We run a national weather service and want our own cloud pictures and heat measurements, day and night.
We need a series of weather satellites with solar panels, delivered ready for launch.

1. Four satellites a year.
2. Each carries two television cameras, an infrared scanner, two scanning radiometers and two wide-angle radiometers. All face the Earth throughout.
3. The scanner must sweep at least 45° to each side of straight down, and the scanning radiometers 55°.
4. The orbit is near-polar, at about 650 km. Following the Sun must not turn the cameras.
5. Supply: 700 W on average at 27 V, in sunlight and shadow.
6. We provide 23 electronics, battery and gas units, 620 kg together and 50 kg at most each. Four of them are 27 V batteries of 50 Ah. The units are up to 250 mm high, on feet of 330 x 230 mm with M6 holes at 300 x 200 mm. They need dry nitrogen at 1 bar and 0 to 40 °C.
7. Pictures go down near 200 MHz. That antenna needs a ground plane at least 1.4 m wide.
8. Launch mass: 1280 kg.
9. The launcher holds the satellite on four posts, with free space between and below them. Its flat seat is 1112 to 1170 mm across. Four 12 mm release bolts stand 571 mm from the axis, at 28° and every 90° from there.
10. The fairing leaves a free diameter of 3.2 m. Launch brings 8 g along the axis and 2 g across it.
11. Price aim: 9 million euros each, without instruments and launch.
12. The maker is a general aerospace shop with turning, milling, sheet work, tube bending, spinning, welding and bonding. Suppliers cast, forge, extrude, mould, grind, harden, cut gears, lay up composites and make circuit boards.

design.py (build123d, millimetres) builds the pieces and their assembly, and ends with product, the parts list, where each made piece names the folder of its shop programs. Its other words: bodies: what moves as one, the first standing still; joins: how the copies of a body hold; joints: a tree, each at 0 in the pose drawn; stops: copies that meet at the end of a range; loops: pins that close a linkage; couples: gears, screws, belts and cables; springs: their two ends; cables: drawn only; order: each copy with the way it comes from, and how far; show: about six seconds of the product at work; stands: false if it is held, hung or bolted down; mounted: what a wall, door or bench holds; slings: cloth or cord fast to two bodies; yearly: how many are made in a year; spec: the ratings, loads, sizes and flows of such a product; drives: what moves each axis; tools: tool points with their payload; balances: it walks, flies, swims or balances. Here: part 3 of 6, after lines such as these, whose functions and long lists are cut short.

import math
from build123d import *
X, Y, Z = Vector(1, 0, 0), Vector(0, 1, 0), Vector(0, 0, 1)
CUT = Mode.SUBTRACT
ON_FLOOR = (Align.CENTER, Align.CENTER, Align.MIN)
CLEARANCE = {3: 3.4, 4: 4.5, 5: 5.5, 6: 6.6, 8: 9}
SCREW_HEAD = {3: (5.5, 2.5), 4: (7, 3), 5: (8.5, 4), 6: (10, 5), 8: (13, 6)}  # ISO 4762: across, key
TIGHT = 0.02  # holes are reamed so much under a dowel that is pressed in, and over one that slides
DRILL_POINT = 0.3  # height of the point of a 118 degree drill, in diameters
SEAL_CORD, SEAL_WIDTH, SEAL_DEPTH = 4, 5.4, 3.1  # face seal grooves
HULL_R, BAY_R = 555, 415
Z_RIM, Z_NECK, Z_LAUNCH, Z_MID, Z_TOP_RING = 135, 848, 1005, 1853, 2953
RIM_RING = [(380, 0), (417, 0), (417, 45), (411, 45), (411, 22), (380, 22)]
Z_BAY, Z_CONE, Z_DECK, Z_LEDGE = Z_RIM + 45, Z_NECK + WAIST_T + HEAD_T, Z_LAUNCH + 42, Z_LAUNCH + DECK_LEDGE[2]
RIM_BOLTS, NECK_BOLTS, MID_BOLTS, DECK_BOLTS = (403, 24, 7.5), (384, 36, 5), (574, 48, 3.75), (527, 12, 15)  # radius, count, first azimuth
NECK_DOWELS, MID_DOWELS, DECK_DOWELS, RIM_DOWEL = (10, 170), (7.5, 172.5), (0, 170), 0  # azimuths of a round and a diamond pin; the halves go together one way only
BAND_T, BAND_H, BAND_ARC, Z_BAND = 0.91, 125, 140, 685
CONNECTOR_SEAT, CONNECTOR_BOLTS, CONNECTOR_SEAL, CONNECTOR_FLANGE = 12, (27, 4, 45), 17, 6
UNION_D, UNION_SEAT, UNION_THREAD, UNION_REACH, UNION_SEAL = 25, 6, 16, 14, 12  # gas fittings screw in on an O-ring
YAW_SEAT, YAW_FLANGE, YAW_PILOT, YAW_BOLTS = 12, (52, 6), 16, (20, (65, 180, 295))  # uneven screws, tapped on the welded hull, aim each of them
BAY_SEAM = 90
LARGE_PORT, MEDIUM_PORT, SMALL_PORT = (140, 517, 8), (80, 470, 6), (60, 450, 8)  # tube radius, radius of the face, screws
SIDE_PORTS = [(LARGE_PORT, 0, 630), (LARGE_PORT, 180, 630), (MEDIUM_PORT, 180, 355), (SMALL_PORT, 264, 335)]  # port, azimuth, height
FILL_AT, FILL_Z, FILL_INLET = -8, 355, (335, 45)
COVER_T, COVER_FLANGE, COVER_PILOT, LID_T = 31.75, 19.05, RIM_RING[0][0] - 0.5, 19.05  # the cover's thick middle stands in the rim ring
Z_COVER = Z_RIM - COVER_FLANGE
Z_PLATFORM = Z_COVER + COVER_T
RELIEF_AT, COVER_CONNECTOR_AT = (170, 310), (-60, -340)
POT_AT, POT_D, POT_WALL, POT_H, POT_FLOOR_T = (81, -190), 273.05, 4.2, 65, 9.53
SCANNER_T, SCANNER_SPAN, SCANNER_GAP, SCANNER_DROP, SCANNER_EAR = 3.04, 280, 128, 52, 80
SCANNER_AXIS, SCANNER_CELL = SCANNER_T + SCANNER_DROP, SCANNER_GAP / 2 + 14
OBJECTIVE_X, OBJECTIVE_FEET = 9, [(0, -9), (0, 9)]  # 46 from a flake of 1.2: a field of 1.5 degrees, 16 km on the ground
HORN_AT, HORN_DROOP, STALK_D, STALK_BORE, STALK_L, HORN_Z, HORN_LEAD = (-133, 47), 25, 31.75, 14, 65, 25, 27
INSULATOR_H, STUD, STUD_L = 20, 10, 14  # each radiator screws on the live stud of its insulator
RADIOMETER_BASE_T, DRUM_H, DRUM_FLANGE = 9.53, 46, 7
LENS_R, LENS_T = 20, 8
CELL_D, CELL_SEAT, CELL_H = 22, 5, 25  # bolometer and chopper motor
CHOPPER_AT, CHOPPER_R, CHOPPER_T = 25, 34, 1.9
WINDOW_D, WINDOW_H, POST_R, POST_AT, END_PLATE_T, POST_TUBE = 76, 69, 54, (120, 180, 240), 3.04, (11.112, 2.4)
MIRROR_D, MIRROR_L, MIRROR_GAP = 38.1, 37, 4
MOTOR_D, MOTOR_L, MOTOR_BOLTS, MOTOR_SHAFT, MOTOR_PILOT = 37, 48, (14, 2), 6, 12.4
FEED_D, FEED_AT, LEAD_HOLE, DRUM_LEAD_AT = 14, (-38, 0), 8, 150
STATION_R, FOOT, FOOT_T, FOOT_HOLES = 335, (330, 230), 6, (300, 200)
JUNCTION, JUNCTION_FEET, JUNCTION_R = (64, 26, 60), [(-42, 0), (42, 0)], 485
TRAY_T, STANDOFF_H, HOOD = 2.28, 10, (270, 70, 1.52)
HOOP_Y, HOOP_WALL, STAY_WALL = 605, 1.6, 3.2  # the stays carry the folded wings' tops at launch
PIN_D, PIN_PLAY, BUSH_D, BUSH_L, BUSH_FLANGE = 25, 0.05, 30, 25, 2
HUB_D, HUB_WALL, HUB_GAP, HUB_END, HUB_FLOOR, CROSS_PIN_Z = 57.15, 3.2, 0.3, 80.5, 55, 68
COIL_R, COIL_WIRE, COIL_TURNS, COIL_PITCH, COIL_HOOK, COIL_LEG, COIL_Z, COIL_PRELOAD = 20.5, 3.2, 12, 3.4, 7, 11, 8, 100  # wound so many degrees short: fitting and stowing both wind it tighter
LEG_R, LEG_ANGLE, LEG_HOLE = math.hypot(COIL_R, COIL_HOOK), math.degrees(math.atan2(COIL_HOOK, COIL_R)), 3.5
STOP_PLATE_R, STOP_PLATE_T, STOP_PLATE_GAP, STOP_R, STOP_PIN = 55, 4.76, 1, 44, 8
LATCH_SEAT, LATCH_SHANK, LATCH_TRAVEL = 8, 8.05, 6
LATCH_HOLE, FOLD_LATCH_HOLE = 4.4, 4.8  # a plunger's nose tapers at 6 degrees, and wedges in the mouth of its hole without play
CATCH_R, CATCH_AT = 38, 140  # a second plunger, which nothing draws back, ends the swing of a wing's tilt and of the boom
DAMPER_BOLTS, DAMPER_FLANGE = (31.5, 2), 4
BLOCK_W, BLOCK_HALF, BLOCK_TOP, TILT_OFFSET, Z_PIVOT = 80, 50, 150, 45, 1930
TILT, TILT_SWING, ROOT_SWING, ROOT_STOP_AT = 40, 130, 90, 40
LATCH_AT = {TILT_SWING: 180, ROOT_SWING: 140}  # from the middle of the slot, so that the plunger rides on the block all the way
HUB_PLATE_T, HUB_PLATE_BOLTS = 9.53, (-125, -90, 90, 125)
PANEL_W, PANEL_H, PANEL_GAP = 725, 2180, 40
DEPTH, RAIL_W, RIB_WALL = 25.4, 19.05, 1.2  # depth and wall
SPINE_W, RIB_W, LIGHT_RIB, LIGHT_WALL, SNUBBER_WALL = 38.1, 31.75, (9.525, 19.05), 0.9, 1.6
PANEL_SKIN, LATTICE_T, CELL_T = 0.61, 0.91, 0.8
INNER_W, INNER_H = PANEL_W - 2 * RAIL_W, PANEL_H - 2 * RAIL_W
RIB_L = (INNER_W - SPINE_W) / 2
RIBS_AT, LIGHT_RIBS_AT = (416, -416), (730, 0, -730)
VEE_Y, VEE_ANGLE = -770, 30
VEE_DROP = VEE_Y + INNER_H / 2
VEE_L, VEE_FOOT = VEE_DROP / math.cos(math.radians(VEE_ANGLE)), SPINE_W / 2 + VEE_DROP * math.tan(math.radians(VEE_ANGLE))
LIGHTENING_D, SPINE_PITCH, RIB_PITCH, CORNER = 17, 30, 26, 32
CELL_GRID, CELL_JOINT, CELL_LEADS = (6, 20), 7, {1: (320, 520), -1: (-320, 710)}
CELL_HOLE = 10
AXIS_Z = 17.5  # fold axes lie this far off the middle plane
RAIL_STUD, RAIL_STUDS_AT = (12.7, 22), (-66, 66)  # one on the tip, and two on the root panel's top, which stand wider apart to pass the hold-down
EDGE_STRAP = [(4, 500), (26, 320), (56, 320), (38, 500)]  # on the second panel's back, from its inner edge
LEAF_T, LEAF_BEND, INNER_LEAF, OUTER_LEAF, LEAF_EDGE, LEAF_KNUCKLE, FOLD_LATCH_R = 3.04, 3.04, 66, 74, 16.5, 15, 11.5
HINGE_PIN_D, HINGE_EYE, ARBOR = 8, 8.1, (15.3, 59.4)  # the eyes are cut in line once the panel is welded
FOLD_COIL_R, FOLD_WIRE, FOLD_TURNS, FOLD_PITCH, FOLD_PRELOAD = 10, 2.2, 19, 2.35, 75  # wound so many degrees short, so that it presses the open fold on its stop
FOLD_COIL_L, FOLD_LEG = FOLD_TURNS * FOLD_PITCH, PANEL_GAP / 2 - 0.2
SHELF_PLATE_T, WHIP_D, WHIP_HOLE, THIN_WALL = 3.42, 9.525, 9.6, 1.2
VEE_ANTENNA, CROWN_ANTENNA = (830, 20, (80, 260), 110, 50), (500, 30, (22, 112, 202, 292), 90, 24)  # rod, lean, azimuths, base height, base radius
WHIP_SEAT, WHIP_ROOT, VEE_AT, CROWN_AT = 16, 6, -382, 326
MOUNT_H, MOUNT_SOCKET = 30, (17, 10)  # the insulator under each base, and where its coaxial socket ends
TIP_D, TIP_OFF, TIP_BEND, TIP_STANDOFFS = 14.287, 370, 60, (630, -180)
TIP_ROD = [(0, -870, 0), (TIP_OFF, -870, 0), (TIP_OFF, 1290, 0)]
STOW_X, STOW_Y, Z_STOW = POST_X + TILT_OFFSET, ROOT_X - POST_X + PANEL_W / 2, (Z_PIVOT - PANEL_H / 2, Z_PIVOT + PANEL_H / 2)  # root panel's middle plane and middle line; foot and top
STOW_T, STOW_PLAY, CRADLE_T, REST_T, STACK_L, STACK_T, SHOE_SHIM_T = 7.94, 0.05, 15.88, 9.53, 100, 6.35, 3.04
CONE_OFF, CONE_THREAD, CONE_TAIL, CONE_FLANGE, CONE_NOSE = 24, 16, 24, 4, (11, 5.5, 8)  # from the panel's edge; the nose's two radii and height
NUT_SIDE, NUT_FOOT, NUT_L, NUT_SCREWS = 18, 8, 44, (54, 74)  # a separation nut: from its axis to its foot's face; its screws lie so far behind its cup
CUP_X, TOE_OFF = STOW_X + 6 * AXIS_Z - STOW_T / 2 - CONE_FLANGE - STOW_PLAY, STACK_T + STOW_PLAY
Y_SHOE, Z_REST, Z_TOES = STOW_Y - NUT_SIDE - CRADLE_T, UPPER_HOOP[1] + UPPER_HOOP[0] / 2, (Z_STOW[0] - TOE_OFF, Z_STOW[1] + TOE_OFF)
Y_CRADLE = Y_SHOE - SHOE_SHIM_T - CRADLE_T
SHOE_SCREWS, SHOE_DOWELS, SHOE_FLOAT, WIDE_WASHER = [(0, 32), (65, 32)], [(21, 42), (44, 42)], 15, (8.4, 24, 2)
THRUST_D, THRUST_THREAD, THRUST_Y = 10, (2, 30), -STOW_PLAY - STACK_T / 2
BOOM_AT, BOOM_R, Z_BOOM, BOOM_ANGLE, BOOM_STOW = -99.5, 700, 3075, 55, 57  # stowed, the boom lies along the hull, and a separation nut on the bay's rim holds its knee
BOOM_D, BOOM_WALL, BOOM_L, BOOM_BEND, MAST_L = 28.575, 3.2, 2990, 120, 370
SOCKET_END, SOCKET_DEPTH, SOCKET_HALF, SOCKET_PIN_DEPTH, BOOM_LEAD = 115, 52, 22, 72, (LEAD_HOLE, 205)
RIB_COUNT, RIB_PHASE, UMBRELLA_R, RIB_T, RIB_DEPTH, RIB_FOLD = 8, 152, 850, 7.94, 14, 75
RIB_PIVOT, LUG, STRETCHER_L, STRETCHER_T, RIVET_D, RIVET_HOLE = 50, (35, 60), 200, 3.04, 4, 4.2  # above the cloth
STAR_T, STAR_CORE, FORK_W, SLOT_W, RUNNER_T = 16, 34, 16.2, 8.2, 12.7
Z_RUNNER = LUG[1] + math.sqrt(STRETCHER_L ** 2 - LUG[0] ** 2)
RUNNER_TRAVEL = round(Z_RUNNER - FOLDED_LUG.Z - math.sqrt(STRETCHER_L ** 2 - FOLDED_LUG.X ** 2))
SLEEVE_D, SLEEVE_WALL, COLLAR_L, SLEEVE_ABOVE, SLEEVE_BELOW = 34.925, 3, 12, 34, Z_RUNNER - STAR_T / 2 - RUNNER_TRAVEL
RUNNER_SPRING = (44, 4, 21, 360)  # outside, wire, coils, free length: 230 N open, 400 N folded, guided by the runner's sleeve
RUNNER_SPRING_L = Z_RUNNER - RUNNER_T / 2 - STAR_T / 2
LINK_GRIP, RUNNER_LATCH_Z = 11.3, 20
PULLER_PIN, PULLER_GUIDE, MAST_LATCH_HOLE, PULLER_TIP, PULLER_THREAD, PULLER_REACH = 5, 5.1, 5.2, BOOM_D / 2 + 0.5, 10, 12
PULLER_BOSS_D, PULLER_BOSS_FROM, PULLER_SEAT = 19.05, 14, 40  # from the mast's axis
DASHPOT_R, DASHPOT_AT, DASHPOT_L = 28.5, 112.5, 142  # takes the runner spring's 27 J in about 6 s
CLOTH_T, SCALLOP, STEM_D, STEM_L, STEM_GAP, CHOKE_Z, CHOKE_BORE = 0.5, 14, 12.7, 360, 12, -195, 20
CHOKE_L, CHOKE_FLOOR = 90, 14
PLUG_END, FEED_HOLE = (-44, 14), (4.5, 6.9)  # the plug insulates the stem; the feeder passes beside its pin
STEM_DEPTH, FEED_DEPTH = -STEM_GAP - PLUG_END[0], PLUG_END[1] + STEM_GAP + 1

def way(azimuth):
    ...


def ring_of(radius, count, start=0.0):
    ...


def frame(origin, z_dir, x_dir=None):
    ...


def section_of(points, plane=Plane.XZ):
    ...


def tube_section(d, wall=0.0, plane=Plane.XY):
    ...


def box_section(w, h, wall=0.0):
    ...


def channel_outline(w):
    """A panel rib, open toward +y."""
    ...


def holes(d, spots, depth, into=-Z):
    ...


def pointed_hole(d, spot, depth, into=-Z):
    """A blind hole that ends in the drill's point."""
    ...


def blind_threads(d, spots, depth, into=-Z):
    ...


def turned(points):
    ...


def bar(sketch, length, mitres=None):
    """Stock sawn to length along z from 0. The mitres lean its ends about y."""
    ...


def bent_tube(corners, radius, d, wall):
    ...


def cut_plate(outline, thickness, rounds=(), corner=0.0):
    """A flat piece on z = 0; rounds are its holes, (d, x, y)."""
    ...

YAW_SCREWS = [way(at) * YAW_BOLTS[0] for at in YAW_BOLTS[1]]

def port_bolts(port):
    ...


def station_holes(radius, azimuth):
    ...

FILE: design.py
def make_hold_down_cone():
    """Its bolt is drawn back into it once the nut has let go."""
    base, tip, height = CONE_NOSE
    with BuildPart() as part:
        revolve(section_of([(0, -CONE_TAIL), (CONE_THREAD / 2, -CONE_TAIL, 1), (CONE_THREAD / 2, 0), (base, 0), (base, CONE_FLANGE), (tip, CONE_FLANGE + height), (0, CONE_FLANGE + height)]), Axis.Z)
        with BuildSketch():
            RegularPolygon(12, 6, major_radius=False)
        extrude(amount=CONE_FLANGE)
    return part.part


def make_separation_nut():
    """Its cup opens toward +z, and its foot lies toward -x."""
    base, tip, height = CONE_NOSE
    with BuildPart() as part:
        with Locations(X * -NUT_SIDE):
            Box(NUT_SIDE + 15, 30, NUT_L, align=(Align.MIN, Align.CENTER, Align.MAX))
            Box(NUT_FOOT, 30, NUT_SCREWS[-1] + 8, align=(Align.MIN, Align.CENTER, Align.MAX))
        revolve(section_of([(0, 0), (base, 0), (tip, -height), (4.5, -height), (4.5, -24), (0, -24)]), Axis.Z, mode=CUT)
        holes(CLEARANCE[6], [(-NUT_SIDE, 0, -back) for back in NUT_SCREWS], NUT_FOOT, X)
    return part.part


# Sprung pivots

def make_pivot_hub():
    with BuildPart() as part:
        revolve(section_of([(23.8, HUB_GAP, 0.5), (HUB_D / 2, HUB_GAP, 0.5), (HUB_D / 2, HUB_END, 0.5), (PIN_D / 2, HUB_END), (PIN_D / 2, HUB_FLOOR, 1), (23.8, HUB_FLOOR)]), Axis.Z)
        holes(LEG_HOLE, [(LEG_R, 0, HUB_END)], HUB_END - HUB_FLOOR)
        holes(8 - TIGHT, [(0, -30, CROSS_PIN_Z)], 60, Y)
    return part.part


def pivot_pin(block):
    head, r = -block - BUSH_FLANGE - 0.1, (PIN_D - PIN_PLAY) / 2
    with BuildPart() as part:
        revolve(section_of([(0, head - 8), (17, head - 8, 1), (17, head), (r, head), (r, HUB_END - 0.5, 1), (0, HUB_END - 0.5)]), Axis.Z)
        holes(8 - TIGHT, [(0, -20, CROSS_PIN_Z)], 40, Y)
    return part.part


def make_kingpin():
    return pivot_pin(BLOCK_TOP + STOP_PLATE_R)


def make_trunnion_pin():
    return pivot_pin(BLOCK_W)


def make_pivot_bush():
    """Its bore is as much over size as it closes when pressed in."""
    bore, seat = PIN_D / 2 + TIGHT, BUSH_D / 2 + TIGHT
    return turned([(bore, -BUSH_L, 0.5), (seat, -BUSH_L, 0.6), (seat, 0), (17, 0), (17, BUSH_FLANGE), (bore, BUSH_FLANGE, 0.5)])


def pivot_spring(hand):
    top = COIL_Z + COIL_TURNS * COIL_PITCH
    with BuildPart() as part:
        extrude(tube_section(2 * COIL_R + COIL_WIRE, COIL_WIRE, Plane.XY.offset(COIL_Z - COIL_WIRE / 2)), top - COIL_Z + COIL_WIRE)
        for z, end in ((COIL_Z, -1), (top, 1)):
            corners = [(COIL_R, 0, z), (COIL_R, end * hand * COIL_HOOK, z), (COIL_R, end * hand * COIL_HOOK, z + end * (COIL_HOOK + COIL_LEG))]
            with BuildLine() as path:
                knee = TangentArc(corners[0], Vector(corners[1]) + Z * end * COIL_HOOK, tangent=Y * end * hand)
                Line(knee @ 1, corners[2])
            sweep(tube_section(COIL_WIRE - 0.04, plane=Plane(origin=corners[0], z_dir=Y)), path.wire())
    return part.part


def make_right_hand_spring():
    return pivot_spring(1)


def make_left_hand_spring():
    return pivot_spring(-1)


def stop_plate(swing):
    with BuildPart() as part:
        with BuildSketch():
            Circle(STOP_PLATE_R)
            Circle(HUB_D / 2 + 0.15, mode=CUT)
            overrun = math.degrees(0.3 / STOP_R)
            SlotArc(CenterArc((0, 0), STOP_R, overrun - swing / 2, swing - 2 * overrun, mode=Mode.PRIVATE), STOP_PIN + 0.6, mode=CUT)
        extrude(amount=STOP_PLATE_T, dir=Z)
        holes(LATCH_SEAT, [way(LATCH_AT[swing]) * STOP_R, *[way(CATCH_AT) * CATCH_R] * (swing == TILT_SWING)], STOP_PLATE_T, Z)
    return part.part


def make_root_stop_plate():
    return stop_plate(ROOT_SWING)


def make_tilt_stop_plate():
    return stop_plate(TILT_SWING)


def latch_angle(stop_at, wound, swing):
    """Where the latch stands, for a pivot that can be wound so far from its place."""
    return stop_at - wound + swing / 2 + LATCH_AT[swing]


def catch_angle(wound):
    return latch_angle(0, wound, TILT_SWING) - LATCH_AT[TILT_SWING] + CATCH_AT


def latch_holes(wound):
    """Of a level pivot, as (radius, angle): for its release latch stowed and at work, and for its catch."""
    return [*((STOP_R, latch_angle(0, wound, TILT_SWING) + turn) for turn in (wound, 0)), (CATCH_R, catch_angle(wound))]


def far_face(place, length):
    return place * frame(Z * -length, -Z, X)


def pivot_seat(place, length, hand, stop_at, latches):
    """The bore of a block, with the holes for spring, stop pin and latches in its face, and for the damper in the other."""
    with Locations(place):
        add(turned([(0, 0), (BUSH_D / 2 + 0.5, 0), (BUSH_D / 2, -0.5), (BUSH_D / 2, 0.5 - length), (BUSH_D / 2 + 0.5, -length), (0, -length)]), mode=CUT)
    into = -Plane(place).z_dir
    for d, spots, depth in ((LEG_HOLE, [(LEG_R, -LEG_ANGLE)], 12), (STOP_PIN - TIGHT, [(STOP_R, stop_at)], 16), (LATCH_HOLE, latches, 5)):
        holes(d, [(place * Pos(way(hand * at) * radius)).position for radius, at in spots], depth, into)
    blind_threads(4, [(far_face(place, length) * Pos(spot)).position for spot in ring_of(*DAMPER_BOLTS)], 10, -into)


def make_pivot_damper_case():
    with BuildPart() as part:
        revolve(section_of([(21.1, 0), (36, 0), (36, DAMPER_FLANGE, 0.5), (26.5, DAMPER_FLANGE), (26.5, 12, 1), (21.1, 12)]), Axis.Z)
        holes(CLEARANCE[4], ring_of(*DAMPER_BOLTS), DAMPER_FLANGE, Z)
    return part.part


def root_seat(hand):
    return frame((BLOCK_TOP, hand * TILT_OFFSET, -BLOCK_W / 2), X, Y * -hand)


def root_block(hand):
    """Drawn about the tilt pivot, with x up the post."""
    with BuildPart() as part:
        with BuildSketch() as sketch:
            Circle(STOP_PLATE_R)
            with Locations((-STOP_PLATE_R, hand * (TILT_OFFSET + BLOCK_HALF))):
                Rectangle(STOP_PLATE_R + BLOCK_TOP, TILT_OFFSET + BLOCK_HALF, align=(Align.MIN, Align.MAX if hand > 0 else Align.MIN))
            with Locations((0, hand * (TILT_OFFSET - BLOCK_HALF))):
                Rectangle(BLOCK_TOP, BLOCK_HALF, align=(Align.MIN, Align.MIN if hand > 0 else Align.MAX))
            fillet([v for v in sketch.vertices() if abs(v.X - STOP_PLATE_R) < 1], 14)
        extrude(amount=BLOCK_W, dir=-Z)
        pivot_seat(Location(), BLOCK_W, hand, 0, latch_holes(TILT))
        pivot_seat(root_seat(hand), BLOCK_TOP + STOP_PLATE_R, hand, ROOT_STOP_AT, [(STOP_R, latch_angle(ROOT_STOP_AT, ROOT_SWING, ROOT_SWING))])
    return part.part


def make_left_root_block():
    return root_block(1)


def make_right_root_block():
    return root_block(-1)


def make_hub_plate():
    with BuildPart() as part:
        with BuildSketch() as sketch:
            SlotOverall(2 * HUB_PLATE_BOLTS[-1] + 36, 36)
            Circle(48)
            fillet([v for v in sketch.vertices() if 30 < abs(v.X) < 60 and abs(v.Y) > 1], 40)
        extrude(amount=HUB_PLATE_T)
        holes(CLEARANCE[8], [X * at for at in HUB_PLATE_BOLTS], HUB_PLATE_T, Z)
    return part.part


def make_latch_body(radius):
    return turned([(2.53, 0), (LATCH_SHANK / 2, 0, 0.3), (LATCH_SHANK / 2, LEAF_T), (radius, LEAF_T), (radius, 20), (2.53, 20)])


def make_latch_pin():
    return turned([(0, 0.3 - LATCH_TRAVEL), (1.9, 0.3 - LATCH_TRAVEL), (2.5, 0), (2.5, 20), (5, 20), (5, 27, 1), (0, 27)])


# Panels

def make_side_rail():
    return bar(box_section(RAIL_W, DEPTH, RIB_WALL), PANEL_H)


def make_root_rail():
    with BuildPart() as part:
        extrude(box_section(RAIL_W, DEPTH), PANEL_H)
        holes(8, [(-RAIL_W / 2, 0, PANEL_H / 2 + at) for at in HUB_PLATE_BOLTS], RAIL_W, X)
    return part.part


def make_end_rail():
    return bar(box_section(RAIL_W, DEPTH, RIB_WALL), INNER_W)


def make_spine():
    return bar(section_of(channel_outline(SPINE_W), Plane.XY), INNER_H)


def make_main_rib():
    return bar(section_of(channel_outline(RIB_W), Plane.XY), RIB_L)


def make_light_rib():
    return bar(box_section(*LIGHT_RIB, LIGHT_WALL), RIB_L)


def make_vee_brace():
    return bar(box_section(RAIL_W, DEPTH, RIB_WALL), VEE_L, (VEE_ANGLE - 90, VEE_ANGLE))

def make_panel_skin():
    w, h = PANEL_W / 2, PANEL_H / 2
    return cut_plate([(-w, -h), (w, -h), (w, h), (-w, h)], PANEL_SKIN, [(CELL_HOLE, *spot) for spot in CELL_LEADS.values()])


def lattice(top_gusset=False, half_rib=False):
    """The perforated capping of a panel's ribs; the half rib lies toward -x."""
    w, h, foot = INNER_W / 2, INNER_H / 2, VEE_FOOT
    diamond = lambda x, y, a, b: section_of([(x - a, y), (x, y - b), (x + a, y), (x, y + b)], Plane.XY)
    with BuildPart() as part:
        with BuildSketch():
            add(box_section(PANEL_W, PANEL_H, RAIL_W))
            Rectangle(SPINE_W, PANEL_H)
            for y in RIBS_AT:
                with Locations((0, y)):
                    Rectangle(PANEL_W, RIB_W)
                add([diamond(0, y, *[CORNER + RIB_W] * 2), *(diamond(x, y, *[CORNER + RIB_W / 2] * 2) for x in (-w, w))])
            for side in (-1, 1):
                with Locations((side * (SPINE_W / 2 + foot) / 2, VEE_Y - VEE_DROP / 2)):
                    Rectangle(RAIL_W, VEE_L + RAIL_W, rotation=side * VEE_ANGLE)
                add(section_of([(side * x, y - h) for x, y in ((foot - 48, 0), (foot + 75, 0), (foot - 14, 52), (foot - 40, 52))], Plane.XY))
            add([section_of([(-52, VEE_Y - 42), (52, VEE_Y - 42), (0, VEE_Y + 70)], Plane.XY), diamond(0, -h, 46, 46)])
            add(diamond(0, h, 105, 70) if top_gusset else diamond(0, h, 40, 40))
            if half_rib:
                with Locations((-w / 2, 0)):
                    Rectangle(w, RIB_W)
                add([diamond(0, 0, 62, 62), diamond(-w, 0, 42, 150), diamond(-w, 0, 70, 56)])
            Rectangle(PANEL_W, PANEL_H, mode=Mode.INTERSECT)
            rows = [(470, 19), (-360, 25), (-680, 8), (-1020, 7)]
            spots = [(0, y + SPINE_PITCH * k) for y, count in rows for k in range(count)] + [(0, y) for y in (*RIBS_AT, -730, h - 18, 18 - h)]
            arms = [(side, y) for side in (-1, 1) for y in RIBS_AT] + [(-1, 0)] * half_rib
            spots += [(side * x, y) for side, y in arms for x in (*(76 + RIB_PITCH * k for k in range(9)), w - 14)]
            with Locations(*spots):
                Circle(LIGHTENING_D / 2, mode=CUT)
        extrude(amount=LATTICE_T, dir=Z)
    return part.part


def make_root_lattice():
    return lattice(True, True)


def make_middle_lattice():
    return lattice()


def make_outer_lattice():
    return lattice(True)


def make_cell_field():
    w, h = PANEL_W - 16, PANEL_H - 16
    with BuildPart() as part:
        extrude(box_section(w, h), CELL_T / 2)
        with Locations(Z * CELL_T / 2), GridLocations(w / CELL_GRID[0], h / CELL_GRID[1], *CELL_GRID):
            Box(w / CELL_GRID[0] - CELL_JOINT, h / CELL_GRID[1] - CELL_JOINT, CELL_T / 2, align=ON_FLOOR)
        with BuildSketch():  # bushes that guard its leads in the skin
            with Locations(*((x, -y) for x, y in CELL_LEADS.values())):
                add(tube_section(CELL_HOLE - 0.6, 1))
        extrude(amount=4, dir=-Z)
    return part.part


def make_snubber():
    return bar(box_section(DEPTH, DEPTH, SNUBBER_WALL), 2 * AXIS_Z)


def make_rail_stud():
    return bar(tube_section(RAIL_STUD[0]), RAIL_STUD[1])


def make_edge_strap():
    return cut_plate(EDGE_STRAP, LATTICE_T, corner=3)


def leaf_ear(nose):
    """An ear of a hinge leaf: x across the panel's depth, y from the rail's face."""
    edge, axis = -DEPTH / 2, (AXIS_Z, PANEL_GAP / 2)
    far = [(AXIS_Z - 8, axis[1] + 12), (-2, PANEL_GAP), (edge, PANEL_GAP)] if nose else [(AXIS_Z - 8, axis[1] + 12), (edge, 16)]
    with BuildSketch() as sketch:
        with Locations(axis):
            Circle(LEAF_KNUCKLE)
        split(bisect_by=Plane.XZ.offset(-9), keep=Keep.BOTTOM)
        add(section_of([(edge, 0), (LEAF_EDGE, 0), (LEAF_EDGE, axis[1]), *far], Plane.XY))
        with Locations(axis):
            Circle((HINGE_PIN_D + TIGHT if nose else HINGE_EYE) / 2, mode=CUT)
            with Locations((-FOLD_LATCH_R, 0)):
                Circle((LATCH_SEAT if nose else FOLD_LATCH_HOLE) / 2, mode=CUT)
    return sketch.sketch


LEAF_SPRING_HOLES = [(AXIS_Z - FOLD_COIL_R, side * FOLD_COIL_L / 2) for side in (-1, 1)]


def hinge_leaf(width, nose):
    """A U of sheet with its back on z = 0 and the hinge's axis along y."""
    with BuildPart() as part:
        with BuildSketch(Plane.YZ):
            RectangleRounded(width, 120, LEAF_BEND + LEAF_T, align=(Align.CENTER, Align.MIN))
            with Locations((0, LEAF_T)):
                RectangleRounded(width - 2 * LEAF_T, 120, LEAF_BEND, align=(Align.CENTER, Align.MIN), mode=CUT)
        extrude(amount=40, both=True)
        extrude(Plane.XZ * leaf_ear(nose), width, both=True, mode=Mode.INTERSECT)
        holes(FOLD_WIRE + 0.3, LEAF_SPRING_HOLES, LEAF_T, Z)
    return part.part


def make_inner_leaf():
    return hinge_leaf(INNER_LEAF, False)


def make_outer_leaf():
    return hinge_leaf(OUTER_LEAF, True)


def make_hinge_pin():
    r, groove = HINGE_PIN_D / 2 - 0.02, -OUTER_LEAF - 0.2
    return turned([(0, groove - 3), (r, groove - 3, 0.6), (r, groove - 0.8), (3, groove - 0.8), (3, groove), (r, groove), (r, 0), (6, 0), (6, 3, 0.5), (0, 3)])


def make_fold_spring():
    with BuildPart() as part:
        extrude(tube_section(2 * FOLD_COIL_R + FOLD_WIRE, FOLD_WIRE, Plane.XY.offset(-FOLD_WIRE / 2)), FOLD_COIL_L + FOLD_WIRE)
        with Locations(frame(X * FOLD_COIL_R, -Y), frame((FOLD_COIL_R, 0, FOLD_COIL_L), Y)):
            Cylinder(FOLD_WIRE / 2 - 0.02, FOLD_LEG, align=ON_FLOOR)
    return part.part


def make_spring_arbor():
    return turned([(HINGE_EYE / 2, 0), (ARBOR[0] / 2, 0, 1), (ARBOR[0] / 2, ARBOR[1], 1), (HINGE_EYE / 2, ARBOR[1])])


def make_fold_damper_half():
    """Case and rotor look alike: a drum on the hinge pin, with an arm whose peg stands in its leaf."""
    with BuildPart() as part:
        add(turned([(HINGE_EYE / 2, 0.05), (9, 0.05), (9, ARBOR[1] / 2 - 3), (8, ARBOR[1] / 2 - 3), (8, ARBOR[1] / 2), (HINGE_EYE / 2, ARBOR[1] / 2)]))
        with Locations((FOLD_COIL_R - 1, 0, FOLD_COIL_L / 2)):
            Box(8, PANEL_GAP / 2 - LEAF_T - 0.2, 6, align=(Align.CENTER, Align.MIN, Align.CENTER))
        with Locations(frame((FOLD_COIL_R, 0, FOLD_COIL_L / 2), Y)):
            Cylinder(FOLD_WIRE / 2 + 0.1, FOLD_LEG, align=ON_FLOOR)
    return part.part


def make_antenna_mount():
    reach, z = MOUNT_SOCKET
    with BuildPart() as part:
        revolve(section_of([(0, -3), (6, -3, 0.5), (6, 0), (11, 0), (11, MOUNT_H, 1), (STUD / 2, MOUNT_H), (STUD / 2, MOUNT_H + STUD_L, 0.7), (0, MOUNT_H + STUD_L)]), Axis.Z)
        with Locations(frame(Z * z, X)):
            Cylinder(4, reach, align=ON_FLOOR)
    return part.part


def make_antenna_shelf():
    return cut_plate([(-70, -DEPTH / 2), (14, -DEPTH / 2), (14, DEPTH / 2), (-70, DEPTH / 2)], SHELF_PLATE_T, [(12.1, 0, 0)], 4)


def whip_seats(antenna):
    """Where each rod's foot lies in its base, and its direction."""
    _, lean, azimuths, height, _ = antenna
    ways = [Z.rotate(Axis.Y, lean).rotate(Axis.Z, at) for at in azimuths]
    return [(way(at) * (WHIP_ROOT + 2) + Z * (height - WHIP_SEAT), along) for at, along in zip(azimuths, ways)]


def antenna_section(antenna):
    *_, height, radius = antenna
    foot = [(0, MOUNT_H), (11, MOUNT_H, 0.5), (11, height - 44)]
    if antenna == VEE_ANTENNA:
        return [*foot, (radius, height - 36), (radius, height - 12, 2), (20, height - 12), (20, height - 6), (8, height), (0, height)]
    return [*foot, (radius, height - 28), (radius, height - 7), (11, height), (0, height)]


def antenna_base(antenna):
    with BuildPart() as part:
        revolve(section_of(antenna_section(antenna)), Axis.Z)
        for foot, along in whip_seats(antenna):
            holes(WHIP_HOLE, [foot], 40, along)
        blind_threads(STUD, [Z * MOUNT_H], STUD_L + 3, Z)
    return part.part


def make_vee_base():
    return antenna_base(VEE_ANTENNA)


def make_crown_base():
    return antenna_base(CROWN_ANTENNA)


def make_vee_rod():
    return bar(tube_section(WHIP_D, THIN_WALL), VEE_ANTENNA[0])


def make_crown_rod():
    return bar(tube_section(WHIP_D, THIN_WALL), CROWN_ANTENNA[0])


def make_tip_rod():
    return bent_tube(TIP_ROD, TIP_BEND, TIP_D, THIN_WALL)


def make_tip_standoff():
    return bar(tube_section(TIP_D, THIN_WALL), TIP_OFF - TIP_D / 2)


def make_stack_plate():
    """It covers the whole width of its rail, and so loads the rail's side walls in their plane. Its welds are dressed flush before lattice and skin are bonded on."""
    return bar(box_section(STACK_L, 2 * AXIS_Z), STACK_T)


def make_stow_lug():
    with BuildPart() as part:
        add(cut_plate([(-45, STACK_T), (45, STACK_T), (45, 95), (-45, 95)], STOW_T, [(CONE_THREAD + 0.3, 0, CONE_OFF)], 4))
        with Locations((0, 62)):
            Box(62, 40, STOW_T, align=ON_FLOOR, mode=CUT)
    return part.part


def make_stow_bracket():
    with BuildPart() as part:
        add(cut_plate([(-165, 0), (165, 0), (165, 36), (45, 88), (-45, 88), (-165, 36)], STOW_T, [(CONE_THREAD + 0.3, 0, CONE_OFF)], 4))
        with BuildSketch():
            with Locations((0, 58)):
                SlotOverall(120, 30)
            Rectangle(STACK_L + 0.4, 2 * STACK_T)
        extrude(amount=STOW_T, mode=CUT)
    return part.part


# Boom and umbrella

SOCKET_PIN = SOCKET_END - SOCKET_DEPTH / 2
MAST_WAY = X.rotate(Axis.Z, -BOOM_ANGLE)
MAST_END, HUB_PIN_AT = X * BOOM_L + MAST_WAY * MAST_L, 180 / RIB_COUNT
BOOM = [(SOCKET_END - SOCKET_DEPTH, 0, 0), (BOOM_L, 0, 0), tuple(MAST_END + MAST_WAY * STAR_T / 2)]
MAST_PIN = Z.rotate(Axis((0, 0, 0), -MAST_WAY), RIB_PHASE + HUB_PIN_AT - (BOOM_AT - 90))


def make_boom_knuckle():
    with BuildPart() as part:
        with BuildSketch() as sketch:
            Circle(STOP_PLATE_R)
            Rectangle(SOCKET_END, 2 * SOCKET_HALF, align=(Align.MIN, Align.CENTER))
            fillet([v for v in sketch.vertices() if 0 < v.X < STOP_PLATE_R], 20)
        extrude(amount=BLOCK_W, dir=-Z)
        pivot_seat(Location(), BLOCK_W, 1, 0, latch_holes(BOOM_STOW))
        holes(BOOM_D + 0.1, [(SOCKET_END, 0, -BLOCK_W / 2)], SOCKET_DEPTH, -X)
        holes(8 - TIGHT, [(SOCKET_PIN, 0)], SOCKET_PIN_DEPTH)
    return part.part


def make_boom():
    with BuildPart() as part:
        add(bent_tube(BOOM, BOOM_BEND, BOOM_D, BOOM_WALL))
        holes(8 - TIGHT, [(SOCKET_PIN, 0, 20)], 40)
        holes(6 - TIGHT, [MAST_END - MAST_PIN * 20], 40, MAST_PIN)
        holes(BOOM_LEAD[0], [(BOOM_LEAD[1], 0, 20)], 12)
        holes(MAST_LATCH_HOLE, [MAST_END - MAST_WAY * (Z_RUNNER + RUNNER_LATCH_Z - RUNNER_TRAVEL)], 20, MAST_PIN)
    return part.part


def make_umbrella_hub():
    with BuildPart() as part:
        with BuildSketch() as sketch:
            Circle(STAR_CORE)
            with PolarLocations(0, RIB_COUNT):
                Rectangle(RIB_PIVOT + 7, FORK_W, align=(Align.MIN, Align.CENTER))
            fillet([v for v in sketch.vertices() if Vector(v).length < STAR_CORE + 1], 3.4)
            with PolarLocations(RIB_PIVOT + 8, RIB_COUNT):
                SlotOverall(42, SLOT_W, mode=CUT)
            Circle(BOOM_D / 2 + 0.05, mode=CUT)
        extrude(amount=STAR_T / 2, both=True)
        for k in range(RIB_COUNT):
            along = way(360 * k / RIB_COUNT)
            holes(RIVET_HOLE, [along * RIB_PIVOT - Z.cross(along) * 10], 20, Z.cross(along))
        holes(6 - TIGHT, [way(HUB_PIN_AT) * -40], 80, way(HUB_PIN_AT))
        holes(CLEARANCE[5], [way(DASHPOT_AT) * DASHPOT_R + Z * STAR_T], 2 * STAR_T)
    return part.part


def make_umbrella_rib():
    """Its x runs out from its pivot, its y up to the lever that opens it."""
    half, tip, lever = RIB_DEPTH / 2, UMBRELLA_R - RIB_PIVOT, Vector(LUG)
    with BuildPart() as part:
        with BuildSketch():
            add(section_of([(0, -half), (tip / 5, -half), (tip, 1), (tip, half), (0, half)], Plane.XY))
            with Locations(lever / 2):
                SlotCenterToCenter(lever.length, RIB_DEPTH, rotation=lever.get_angle(X))
        extrude(amount=RIB_T, dir=Z)
        holes(RIVET_HOLE, [(0, 0), LUG], RIB_T, Z)
    return part.part


def make_stretcher():
    with BuildPart() as part:
        with BuildSketch():
            with Locations((STRETCHER_L / 2, 0)):
                SlotCenterToCenter(STRETCHER_L, 12)
        extrude(amount=STRETCHER_T)
        holes(RIVET_HOLE, [(0, 0), (STRETCHER_L, 0)], STRETCHER_T, Z)
    return part.part


def make_runner_star():
    with BuildPart() as part:
        with BuildSketch():
            Circle(STAR_CORE)
            with PolarLocations(0, RIB_COUNT):
                Rectangle(RIB_PIVOT + 7, RIB_T, align=(Align.MIN, Align.CENTER))
            Circle(SLEEVE_D / 2 + 0.15, mode=CUT)
        extrude(amount=RUNNER_T)
        for k in range(RIB_COUNT):
            along = way(360 * k / RIB_COUNT)
            holes(RIVET_HOLE, [along * RIB_PIVOT - Z.cross(along) * 5 + Z * RUNNER_T / 2], 10, Z.cross(along))
        holes(5, [way(DASHPOT_AT) * DASHPOT_R], RUNNER_T, Z)
    return part.part


def make_runner_sleeve():
    with BuildPart() as part:
        extrude(tube_section(SLEEVE_D, SLEEVE_WALL), SLEEVE_BELOW + SLEEVE_ABOVE)
        holes(PULLER_GUIDE, [Z * (SLEEVE_BELOW + RUNNER_LATCH_Z)], SLEEVE_D, X)
    return part.part


def make_puller_boss():
    """From the mast's axis; its foot is notched to the sleeve."""
    with BuildPart() as part:
        extrude(tube_section(PULLER_BOSS_D, plane=Plane.XY.offset(PULLER_BOSS_FROM)), PULLER_SEAT - PULLER_BOSS_FROM)
        holes(SLEEVE_D, [X * -SLEEVE_D], 2 * SLEEVE_D, X)
        blind_threads(PULLER_THREAD, [Z * PULLER_SEAT], PULLER_REACH + 2)
        holes(PULLER_GUIDE, [Z * PULLER_SEAT], PULLER_SEAT)
    return part.part


def make_pin_puller_body():
    bore, r = PULLER_PIN / 2 + 0.03, PULLER_THREAD / 2
    with BuildPart() as part:
        with BuildSketch():
            RegularPolygon(8.5, 6, major_radius=False)
        extrude(amount=8)
        revolve(section_of([(0, -PULLER_REACH), (r, -PULLER_REACH, 0.7), (r, 0), (8, 0), (8, 36, 1), (5, 36), (5, 46), (0, 46)]), Axis.Z)
        holes(2 * bore, [Z * -PULLER_REACH], 2 * PULLER_REACH, Z)
    return part.part


def make_pin_puller_pin():
    tip = PULLER_TIP - PULLER_SEAT
    return turned([(0, tip), (PULLER_PIN / 2, tip, 0.5), (PULLER_PIN / 2, PULLER_REACH), (0, PULLER_REACH)])


def make_dashpot_case():
    return turned([(0, -STAR_T - 7), (2.5, -STAR_T - 7, 0.4), (2.5, 0), (5, 0), (5, DASHPOT_L, 0.5), (2.53, DASHPOT_L), (2.53, 28), (0, 28)])


def make_dashpot_rod():
    return turned([(0, DASHPOT_L - 20), (2.5, DASHPOT_L - 20), (2.5, RUNNER_SPRING_L + 10, 0.4), (0, RUNNER_SPRING_L + 10)])


def make_mast_collar():
    return bar(tube_section(SLEEVE_D, SLEEVE_WALL), COLLAR_L)


def make_runner_spring():
    return bar(tube_section(RUNNER_SPRING[0], RUNNER_SPRING[1]), RUNNER_SPRING_L)


def make_gore():
    """Lies over half of a rib on each side, about +x."""
    half = 180 / RIB_COUNT
    edge = [(RIB_PIVOT + 15, 0.3), (UMBRELLA_R - 8, 0.3)]
    sides = [[Vector(x, -side * y).rotate(Axis.Z, side * half) for x, y in edge] for side in (-1, 1)]
    with BuildPart() as part:
        with BuildSketch():
            with BuildLine():
                Polyline(*sides[0][::-1], *sides[1])
                ThreePointArc(sides[0][-1], (sides[0][-1].X - SCALLOP, 0), sides[1][-1])
            make_face()
        extrude(amount=CLOTH_T, dir=Z)
    return part.part


def stem_plug_section():
    r = BOOM_D / 2 - BOOM_WALL - 0.18
    return [(0, PLUG_END[0]), (11, PLUG_END[0]), (19, -14), (19, -STAR_T / 2), (r, -STAR_T / 2), (r, PLUG_END[1], 1), (0, PLUG_END[1])]


def make_stem_plug():
    with BuildPart() as part:
        revolve(section_of(stem_plug_section()), Axis.Z)
        pointed_hole(STEM_D + 0.1, Z * PLUG_END[0], STEM_DEPTH, Z)
        pointed_hole(FEED_HOLE[0], (0, FEED_HOLE[1], PLUG_END[1]), FEED_DEPTH)
        holes(6 - TIGHT, [X * -20], 40, X)
    return part.part


def make_stem():
    return bar(tube_section(STEM_D, HOOP_WALL), STEM_L - STEM_GAP)


def make_stem_choke():
    """A cup, open toward the hub."""
    return turned([(STEM_D / 2 + 0.05, 0), (12.5, 0, 1), (12.5, CHOKE_L, 1), (CHOKE_BORE / 2, CHOKE_L), (CHOKE_BORE / 2, CHOKE_FLOOR),
                   (STEM_D / 2 + 0.05, CHOKE_FLOOR - DRILL_POINT * (CHOKE_BORE - STEM_D - 0.1))])


# Standard parts

def make_screw(d, length):
    across, key = SCREW_HEAD[d]
    with BuildPart() as part:
        revolve(section_of([(0, -length), (d / 2, -length, 0.07 * d), (d / 2, 0), (across / 2, 0), (across / 2, d, 0.1 * d), (0, d)]), Axis.Z)
        with BuildSketch(Plane.XY.offset(d)):
            RegularPolygon(key / 2, 6, major_radius=False)
        extrude(amount=-0.55 * d, mode=CUT)
    return part.part


def make_set_screw():
    with BuildPart() as part:
        revolve(section_of([(0, -16), (2, -16, 0.5), (2, 0), (0, 0)]), Axis.Z)
        with BuildSketch():
            RegularPolygon(1, 6, major_radius=False)
        extrude(amount=-2.5, mode=CUT)
    return part.part


def make_dowel(d, length):
    return turned([(0, 0), (d / 2, 0, 0.1 * d), (d / 2, length, 0.1 * d), (0, length)])


def make_diamond_pin():
    """Its head is relieved along x."""
    with BuildPart() as part:
        add(make_dowel(10, 24))
        for side in (-1, 1):
            extrude(section_of([(side * x, y) for x, y in ((1, 5), (4, 0), (1, -5), (6, -5), (6, 5))], Plane.XY.offset(14)), 10, dir=Z, mode=CUT)
    return part.part


def make_nut(d, across, height):
    with BuildPart() as part:
        with BuildSketch():
            RegularPolygon(across / 2, 6, major_radius=False)
            Circle(d / 2, mode=CUT)
        extrude(amount=height)
    return part.part


def make_o_ring(bore):
    with BuildPart() as part:
        Torus((bore + SEAL_CORD) / 2, SEAL_CORD / 2)
    return part.part


def make_rivet(grip):
    return turned([(0, -grip - 2.4), (2, -grip - 1.8), (3.5, -grip), (RIVET_D / 2, -grip), (RIVET_D / 2, 0), (3.5, 0), (2, 1.8), (0, 2.4)])


def make_grommet():
    r = LEAD_HOLE / 2 - 0.02
    return turned([(3.1, -3), (r, -3), (r, 0), (5.5, 0), (5.5, 1.5, 0.5), (3.1, 1.5, 0.4)])


def make_tube_plug(d):
    r = d / 2 - THIN_WALL - 0.05
    return turned([(0, -8), (r, -8, 0.5), (r, 0), (d / 2, 0), (d / 2, 3, 2), (0, 3)])


def make_e_clip():
    with BuildPart() as part:
        extrude(tube_section(12, 3), 0.7)
        Box(10, 5.3, 2, align=(Align.MIN, Align.CENTER, Align.CENTER), mode=CUT)
    return part.part


def make_standoff():
    return bar(tube_section(4.2, 0.6), STANDOFF_H)


# Layout: where each copy stands, what it moves with, how it is held and when it goes in.
# Welds are by argon arc; windows and rubbers are bonded with silicone, the rest with epoxy. Every screw goes in with thread locker

PLACES, BODIES, JOINS, GROUPS, LATCHES = {}, {"hull": []}, [], [], {}
JOINTS, STOPS, DRIVES, SPRINGS, LOOPS, SLINGS, COUPLES, CABLES = [], [], [], [], [], [], [], []


def put(piece, place, body="hull", **joins):
    """Places a copy and gives its name. The keywords join it to earlier copies: weld=[...], glue=..., press=..."""
    PLACES.setdefault(piece, []).append(place)
    copy = f"{piece}-{len(PLACES[piece])}"
    BODIES.setdefault(body, []).append(copy)
    for how, others in joins.items():
        JOINS.extend([copy, other, how] for other in ([others] if isinstance(others, str) else others))
    return copy


def point(place, *local):
    return (place * Pos(*local)).position


def turn(place, direction):
    return point(place, direction) - place.position


def step(copies, direction=None, travel=60, **more):
    way_in = {"from": list(direction), "travel": travel} if direction else {}
    return {"put": [copies] if isinstance(copies, str) else list(copies), **way_in, **more}


def group(name, *steps):
    GROUPS.append({"group": name, "steps": list(steps)})
    return "@" + name


def screws(d, length, place, spots, z, body="hull", flip=False, **way_in):
    """Cap screws whose heads bear at the height z of that place, and the step that drives them."""
    copies = [put(f"Screw M{d}x{length}", place * Pos(Vector(spot) + Z * z) * Rot(180 * flip, 0, 0), body) for spot in spots]
    return step(copies, **way_in) if way_in else step(copies, turn(place, -Z if flip else Z), length + 1)


def o_ring(radius, place, travel=20, body="hull"):
    """In the groove of a face whose z points out of it."""
    return step(put(f"O-ring {2 * radius - SEAL_CORD}", place * Pos(0, 0, SEAL_CORD / 2 - SEAL_DEPTH), body), turn(place, Z), travel)


def under_flange(radius, place, body="hull"):
    """An O-ring in the groove of the flange that is about to stand there."""
    return o_ring(radius, place * Pos(0, 0, 2 * SEAL_DEPTH - SEAL_CORD), body=body)


def screwed_in(piece, place):
    return [under_flange(UNION_SEAL, place), step(put(piece, place), turn(place, Z))]


def bonded_in(piece, place, seat, body="hull"):
    return step(put(piece, place, body, glue=seat), turn(place, Z), 12)


def astride(side, y, thickness, up=1):
    """An upright plate from y backward, with its x away from the hull's axis, and its y up (1) or down (-1)."""
    return frame(Y * (y + thickness / 2), Y * -side * up, X * side) * Pos(0, 0, -thickness / 2)


def level_plate(side, z, thickness):
    """A level plate from z upward, with its x away from the hull's axis."""
    return frame(Z * (z + thickness / 2), Z * side, X * side) * Pos(0, 0, -thickness / 2)


def wing_nut(side, end):
    """Under the folded wing's foot (0) or over its top (1)."""
    return frame((side * CUP_X, STOW_Y, Z_STOW[end] + (2 * end - 1) * CONE_OFF), X * side, Y)


def separation_nut(place, body="hull"):
    foot = place * frame(X * (NUT_FOOT - NUT_SIDE), X, -Z)
    return [step(put("Separation nut", place, body), turn(place, X), 40), screws(6, 20, foot, [X * back for back in NUT_SCREWS], 0, body)]


def wing_shoe(side, end, carrier):
    """It is set to the folded wing and screwed tight; then shoe and carrier are reamed together for the dowels."""
    body, up, origin = ("hull", "yoke")[end], 2 * end - 1, Pos(side * STOW_X, 0, Z_TOES[end])
    place = origin * astride(side, Y_SHOE, CRADLE_T, up)
    shoe, thrust = put("Wing shoe", place, body), put("Thrust screw", place * frame((-AXIS_Z - STOW_PLAY, THRUST_Y, CRADLE_T / 2), -X), body)
    fitted = group(f"{carrier} shoe".lower(), step(shoe), *separation_nut(wing_nut(side, end), body), step(thrust, X * -side, 30))
    front = lambda spots: [origin * frame((side * x, Y_CRADLE, up * y), -Y) for x, y in spots]
    return [step(put("Shoe shim", origin * astride(side, Y_SHOE - SHOE_SHIM_T, SHOE_SHIM_T, up), body), Y, 40), step(fitted, Y, 80),
            step([put("Wide washer", seat, body) for seat in front(SHOE_SCREWS)], -Y, 20), *(screws(8, 35, seat, [(0, 0)], WIDE_WASHER[2], body) for seat in front(SHOE_SCREWS)),
            step([put("Dowel 8x32", seat * Pos(0, 0, -32), body, press=[shoe, carrier]) for seat in front(SHOE_DOWELS)], -Y, 40)]


def hull_connector(place):
    return [under_flange(CONNECTOR_SEAL, place), step(put("Hull connector", place), turn(place, Z)), screws(4, 12, place, ring_of(*CONNECTOR_BOLTS), CONNECTOR_FLANGE)]


def yaw_jet(place):
    return [under_flange(UNION_SEAL, place), step(put("Yaw jet", place), turn(place, Z)), screws(4, 12, place, YAW_SCREWS, YAW_FLANGE[1])]


def junction_plug(place, body="hull"):
    return [step(put("Junction plug", place, body), turn(place, Z), 30), screws(6, 14, place, JUNCTION_FEET, FOOT_T, body)]


def joint(name, kind, on, moves, at, axis, **more):
    JOINTS.append({"name": name, "type": kind, "on": on, "moves": moves, "at": list(at), "axis": list(axis), **more})


def drive(name, fixed, moving, rated, peak, speed, **more):
    DRIVES.append({"joint": name, "by": [fixed, moving], "rated": rated, "peak": peak, "speed": speed, **more})


def on_barrel(radius, azimuth, z):
    """z points out of the hull, x toward the Earth."""
    return frame(way(azimuth) * radius + Z * z, way(azimuth), -Z)


def scanner(name, place, wall, swing, kind="Scan motor", peak=0.9):
    """A gear motor on a wall, with its mirror."""
    motor, shaft = put(kind, place), put(f"{kind} shaft", place, name)
    mirror = put("Scan mirror", place * Pos(0, 0, wall + MIRROR_GAP), name)
    grub = put("Set screw", place * frame((-18.5, 0, wall + MIRROR_GAP + 8), -X), name)
    joint(name, "hinge", "hull", name, place.position, turn(place, Z), range=swing)
    drive(name, motor, shaft, 0.3, peak, 240)
    return [step([motor, shaft], turn(place, -Z), 30), screws(3, 8, place, ring_of(*MOTOR_BOLTS), wall), step(mirror, turn(place, Z), 16), step(grub, turn(place, -X), 20)]


def detector(number, place, beside, seat):
    """A bolometer, and beside it the motor of the chopper that runs before its face."""
    name, out, motor_place = f"chopper {number}", turn(place, Z), place * Pos(beside * CHOPPER_AT)
    motor, shaft = put("Chopper motor", motor_place, glue=seat), put("Chopper motor shaft", motor_place, name)
    joint(name, "hinge", "hull", name, motor_place.position, out)
    drive(name, motor, shaft, 0.01, 0.012, 9600)
    return [step([motor, shaft], out, 20), step(put("Bolometer", place, glue=seat), out, 20), step(put("Chopper", motor_place * Pos(0, 0, CELL_H + 2), name, press=shaft), out, 10)]


def radiometer(number, place):
    out, top = turn(place, Z), RADIOMETER_BASE_T + DRUM_H
    head = place * Pos(0, 0, top + WINDOW_H)
    base = put("Radiometer base", place)
    inner = group(f"radiometer base {number}", step(base), step(put("Feedthrough", place * Pos(*FEED_AT), glue=base), -out, 20),
                  *detector(number, place * Pos(0, 0, RADIOMETER_BASE_T - CELL_SEAT), X, base))
    plate = group(f"scan head {number}", step(put("Radiometer plate", head)),
                  *scanner(f"radiometer mirror {number}", head * frame(Z * END_PLATE_T, -Z, X), END_PLATE_T, [-66, 90], "Radiometer motor", 0.4))
    drum, posts = put("Radiometer drum", place * Pos(0, 0, RADIOMETER_BASE_T)), [way(at) * POST_R for at in POST_AT]
    outer = group(f"radiometer drum {number}", step(drum), bonded_in("Grommet", place * Pos(way(DRUM_LEAD_AT) * POST_R + Z * top), drum),
                  bonded_in("Radiometer lens", place * Pos(0, 0, top - LENS_T / 2), drum), step(put("Radiometer window", place * Pos(0, 0, top), glue=drum), out),
                  step([put("Radiometer post", place * Pos(spot + Z * top)) for spot in posts], out), step(plate, out, 80), screws(5, 80, head, posts, END_PLATE_T))
    return [o_ring(MEDIUM_PORT[0] + 1, place), step(inner, out), step(outer, out), screws(6, 25, place, port_bolts(MEDIUM_PORT), RADIOMETER_BASE_T + DRUM_FLANGE)]


def station(z, radius, azimuth):
    return Rot(0, 0, azimuth - 90) * Pos(0, radius, z)


def unit(piece, place):
    return [step(put(piece, place), turn(place, Y), 320), screws(6, 14, place, station_holes(0, 90), FOOT_T, path=[[0, 0, 165], list(turn(place, Y) * 450)])]


PORT_PLACES = [on_barrel(port[1], at, z) for port, at, z in SIDE_PORTS]
COVER_TOP, COVER_UNDER = Pos(0, 0, Z_PLATFORM), Pos(0, 0, Z_COVER)
COVER_CONNECTOR = COVER_UNDER * frame(COVER_CONNECTOR_AT, -Z, X)
BRIDGE = frame(Vector(POT_AT) + Z * (Z_PLATFORM + SCANNER_T), -Z, X)
SCAN_MOTOR, SCAN_DETECTOR = BRIDGE * frame((-SCANNER_GAP / 2 - SCANNER_T, 0, SCANNER_AXIS), X, Z), BRIDGE * frame((SCANNER_CELL, 0, SCANNER_AXIS), -X, Y)
RADIOMETERS = [PORT_PLACES[0] * Pos(0, 0, LID_T), PORT_PLACES[2]]
EARTH_SENSOR = PORT_PLACES[1] * Pos(0, 0, LID_T)
FILL_VALVE, HULL_INLET = on_barrel(BAY_R + UNION_SEAT, FILL_AT, FILL_Z), COVER_UNDER * frame(FILL_INLET, -Z, X)

def horn_place(at):
    along = way(at).rotate(Axis((0, 0, 0), way(at + 90)), HORN_DROOP)
    return frame(way(at) * RIM_RING[1][0] + Z * (Z_RIM + HORN_Z), along, way(at + 90).cross(along))


def bay_hull():
    rim = put("Rim ring", Pos(0, 0, Z_RIM))
    shell = put("Bay barrel", Pos(0, 0, Z_BAY) * Rot(0, 0, BAY_SEAM), weld=rim)
    steps = [step(rim), step(shell, Z), step(put("Neck ring", Pos(0, 0, Z_NECK), weld=shell), Z)]
    steps += [step(put(piece, place, weld=shell), turn(place, Z), 150) for piece, place in zip(("Large port", "Large port", "Medium port", "Small port"), PORT_PLACES)]
    steps += [*(step(put("Horn stalk", horn_place(at), weld=rim), way(at)) for at in HORN_AT), step(put("Union boss", FILL_VALVE * Pos(0, 0, -UNION_SEAT), weld=shell), way(FILL_AT)),
              step(put("Boom seat", frame(BOOM_AXIS * -(NUT_SIDE + CRADLE_T), BOOM_AXIS, way(BOOM_AT)), weld=rim), way(BOOM_AT))]
    steps += [step(put("Neck band", Pos(0, 0, Z_BAND) * Rot(0, 0, at - BAND_ARC / 2), glue=shell), way(at), 300) for at in (90, 270)]
    for place in (horn_place(at) * Pos(0, 0, STALK_L) for at in HORN_AT):
        steps += [*screwed_in("Antenna feedthrough", place), step(put("Rim antenna", place * Pos(0, 0, INSULATOR_H)), turn(place, Z))]
    return group("bay hull", *steps, *screwed_in("Fill valve", FILL_VALVE), *separation_nut(BOOM_NUT),
                 step(put("Dowel 6x14", Pos(way(RIM_DOWEL) * RIM_BOLTS[0] + Z * (Z_RIM - 6)), press=rim), -Z, 20))


def infrared_scanner():
    bridge, foot = put("Scanner bridge", BRIDGE), BRIDGE * Pos(OBJECTIVE_X, 0)
    return group("infrared scanner", step(bridge), *scanner("infrared mirror", SCAN_MOTOR, SCANNER_T, [-50, 50]), *detector(3, SCAN_DETECTOR, X, bridge),
                 step(put("Scanner objective", foot * Pos(0, 0, SCANNER_T)), -Z, 90), screws(4, 12, foot, OBJECTIVE_FEET, 0, flip=True))
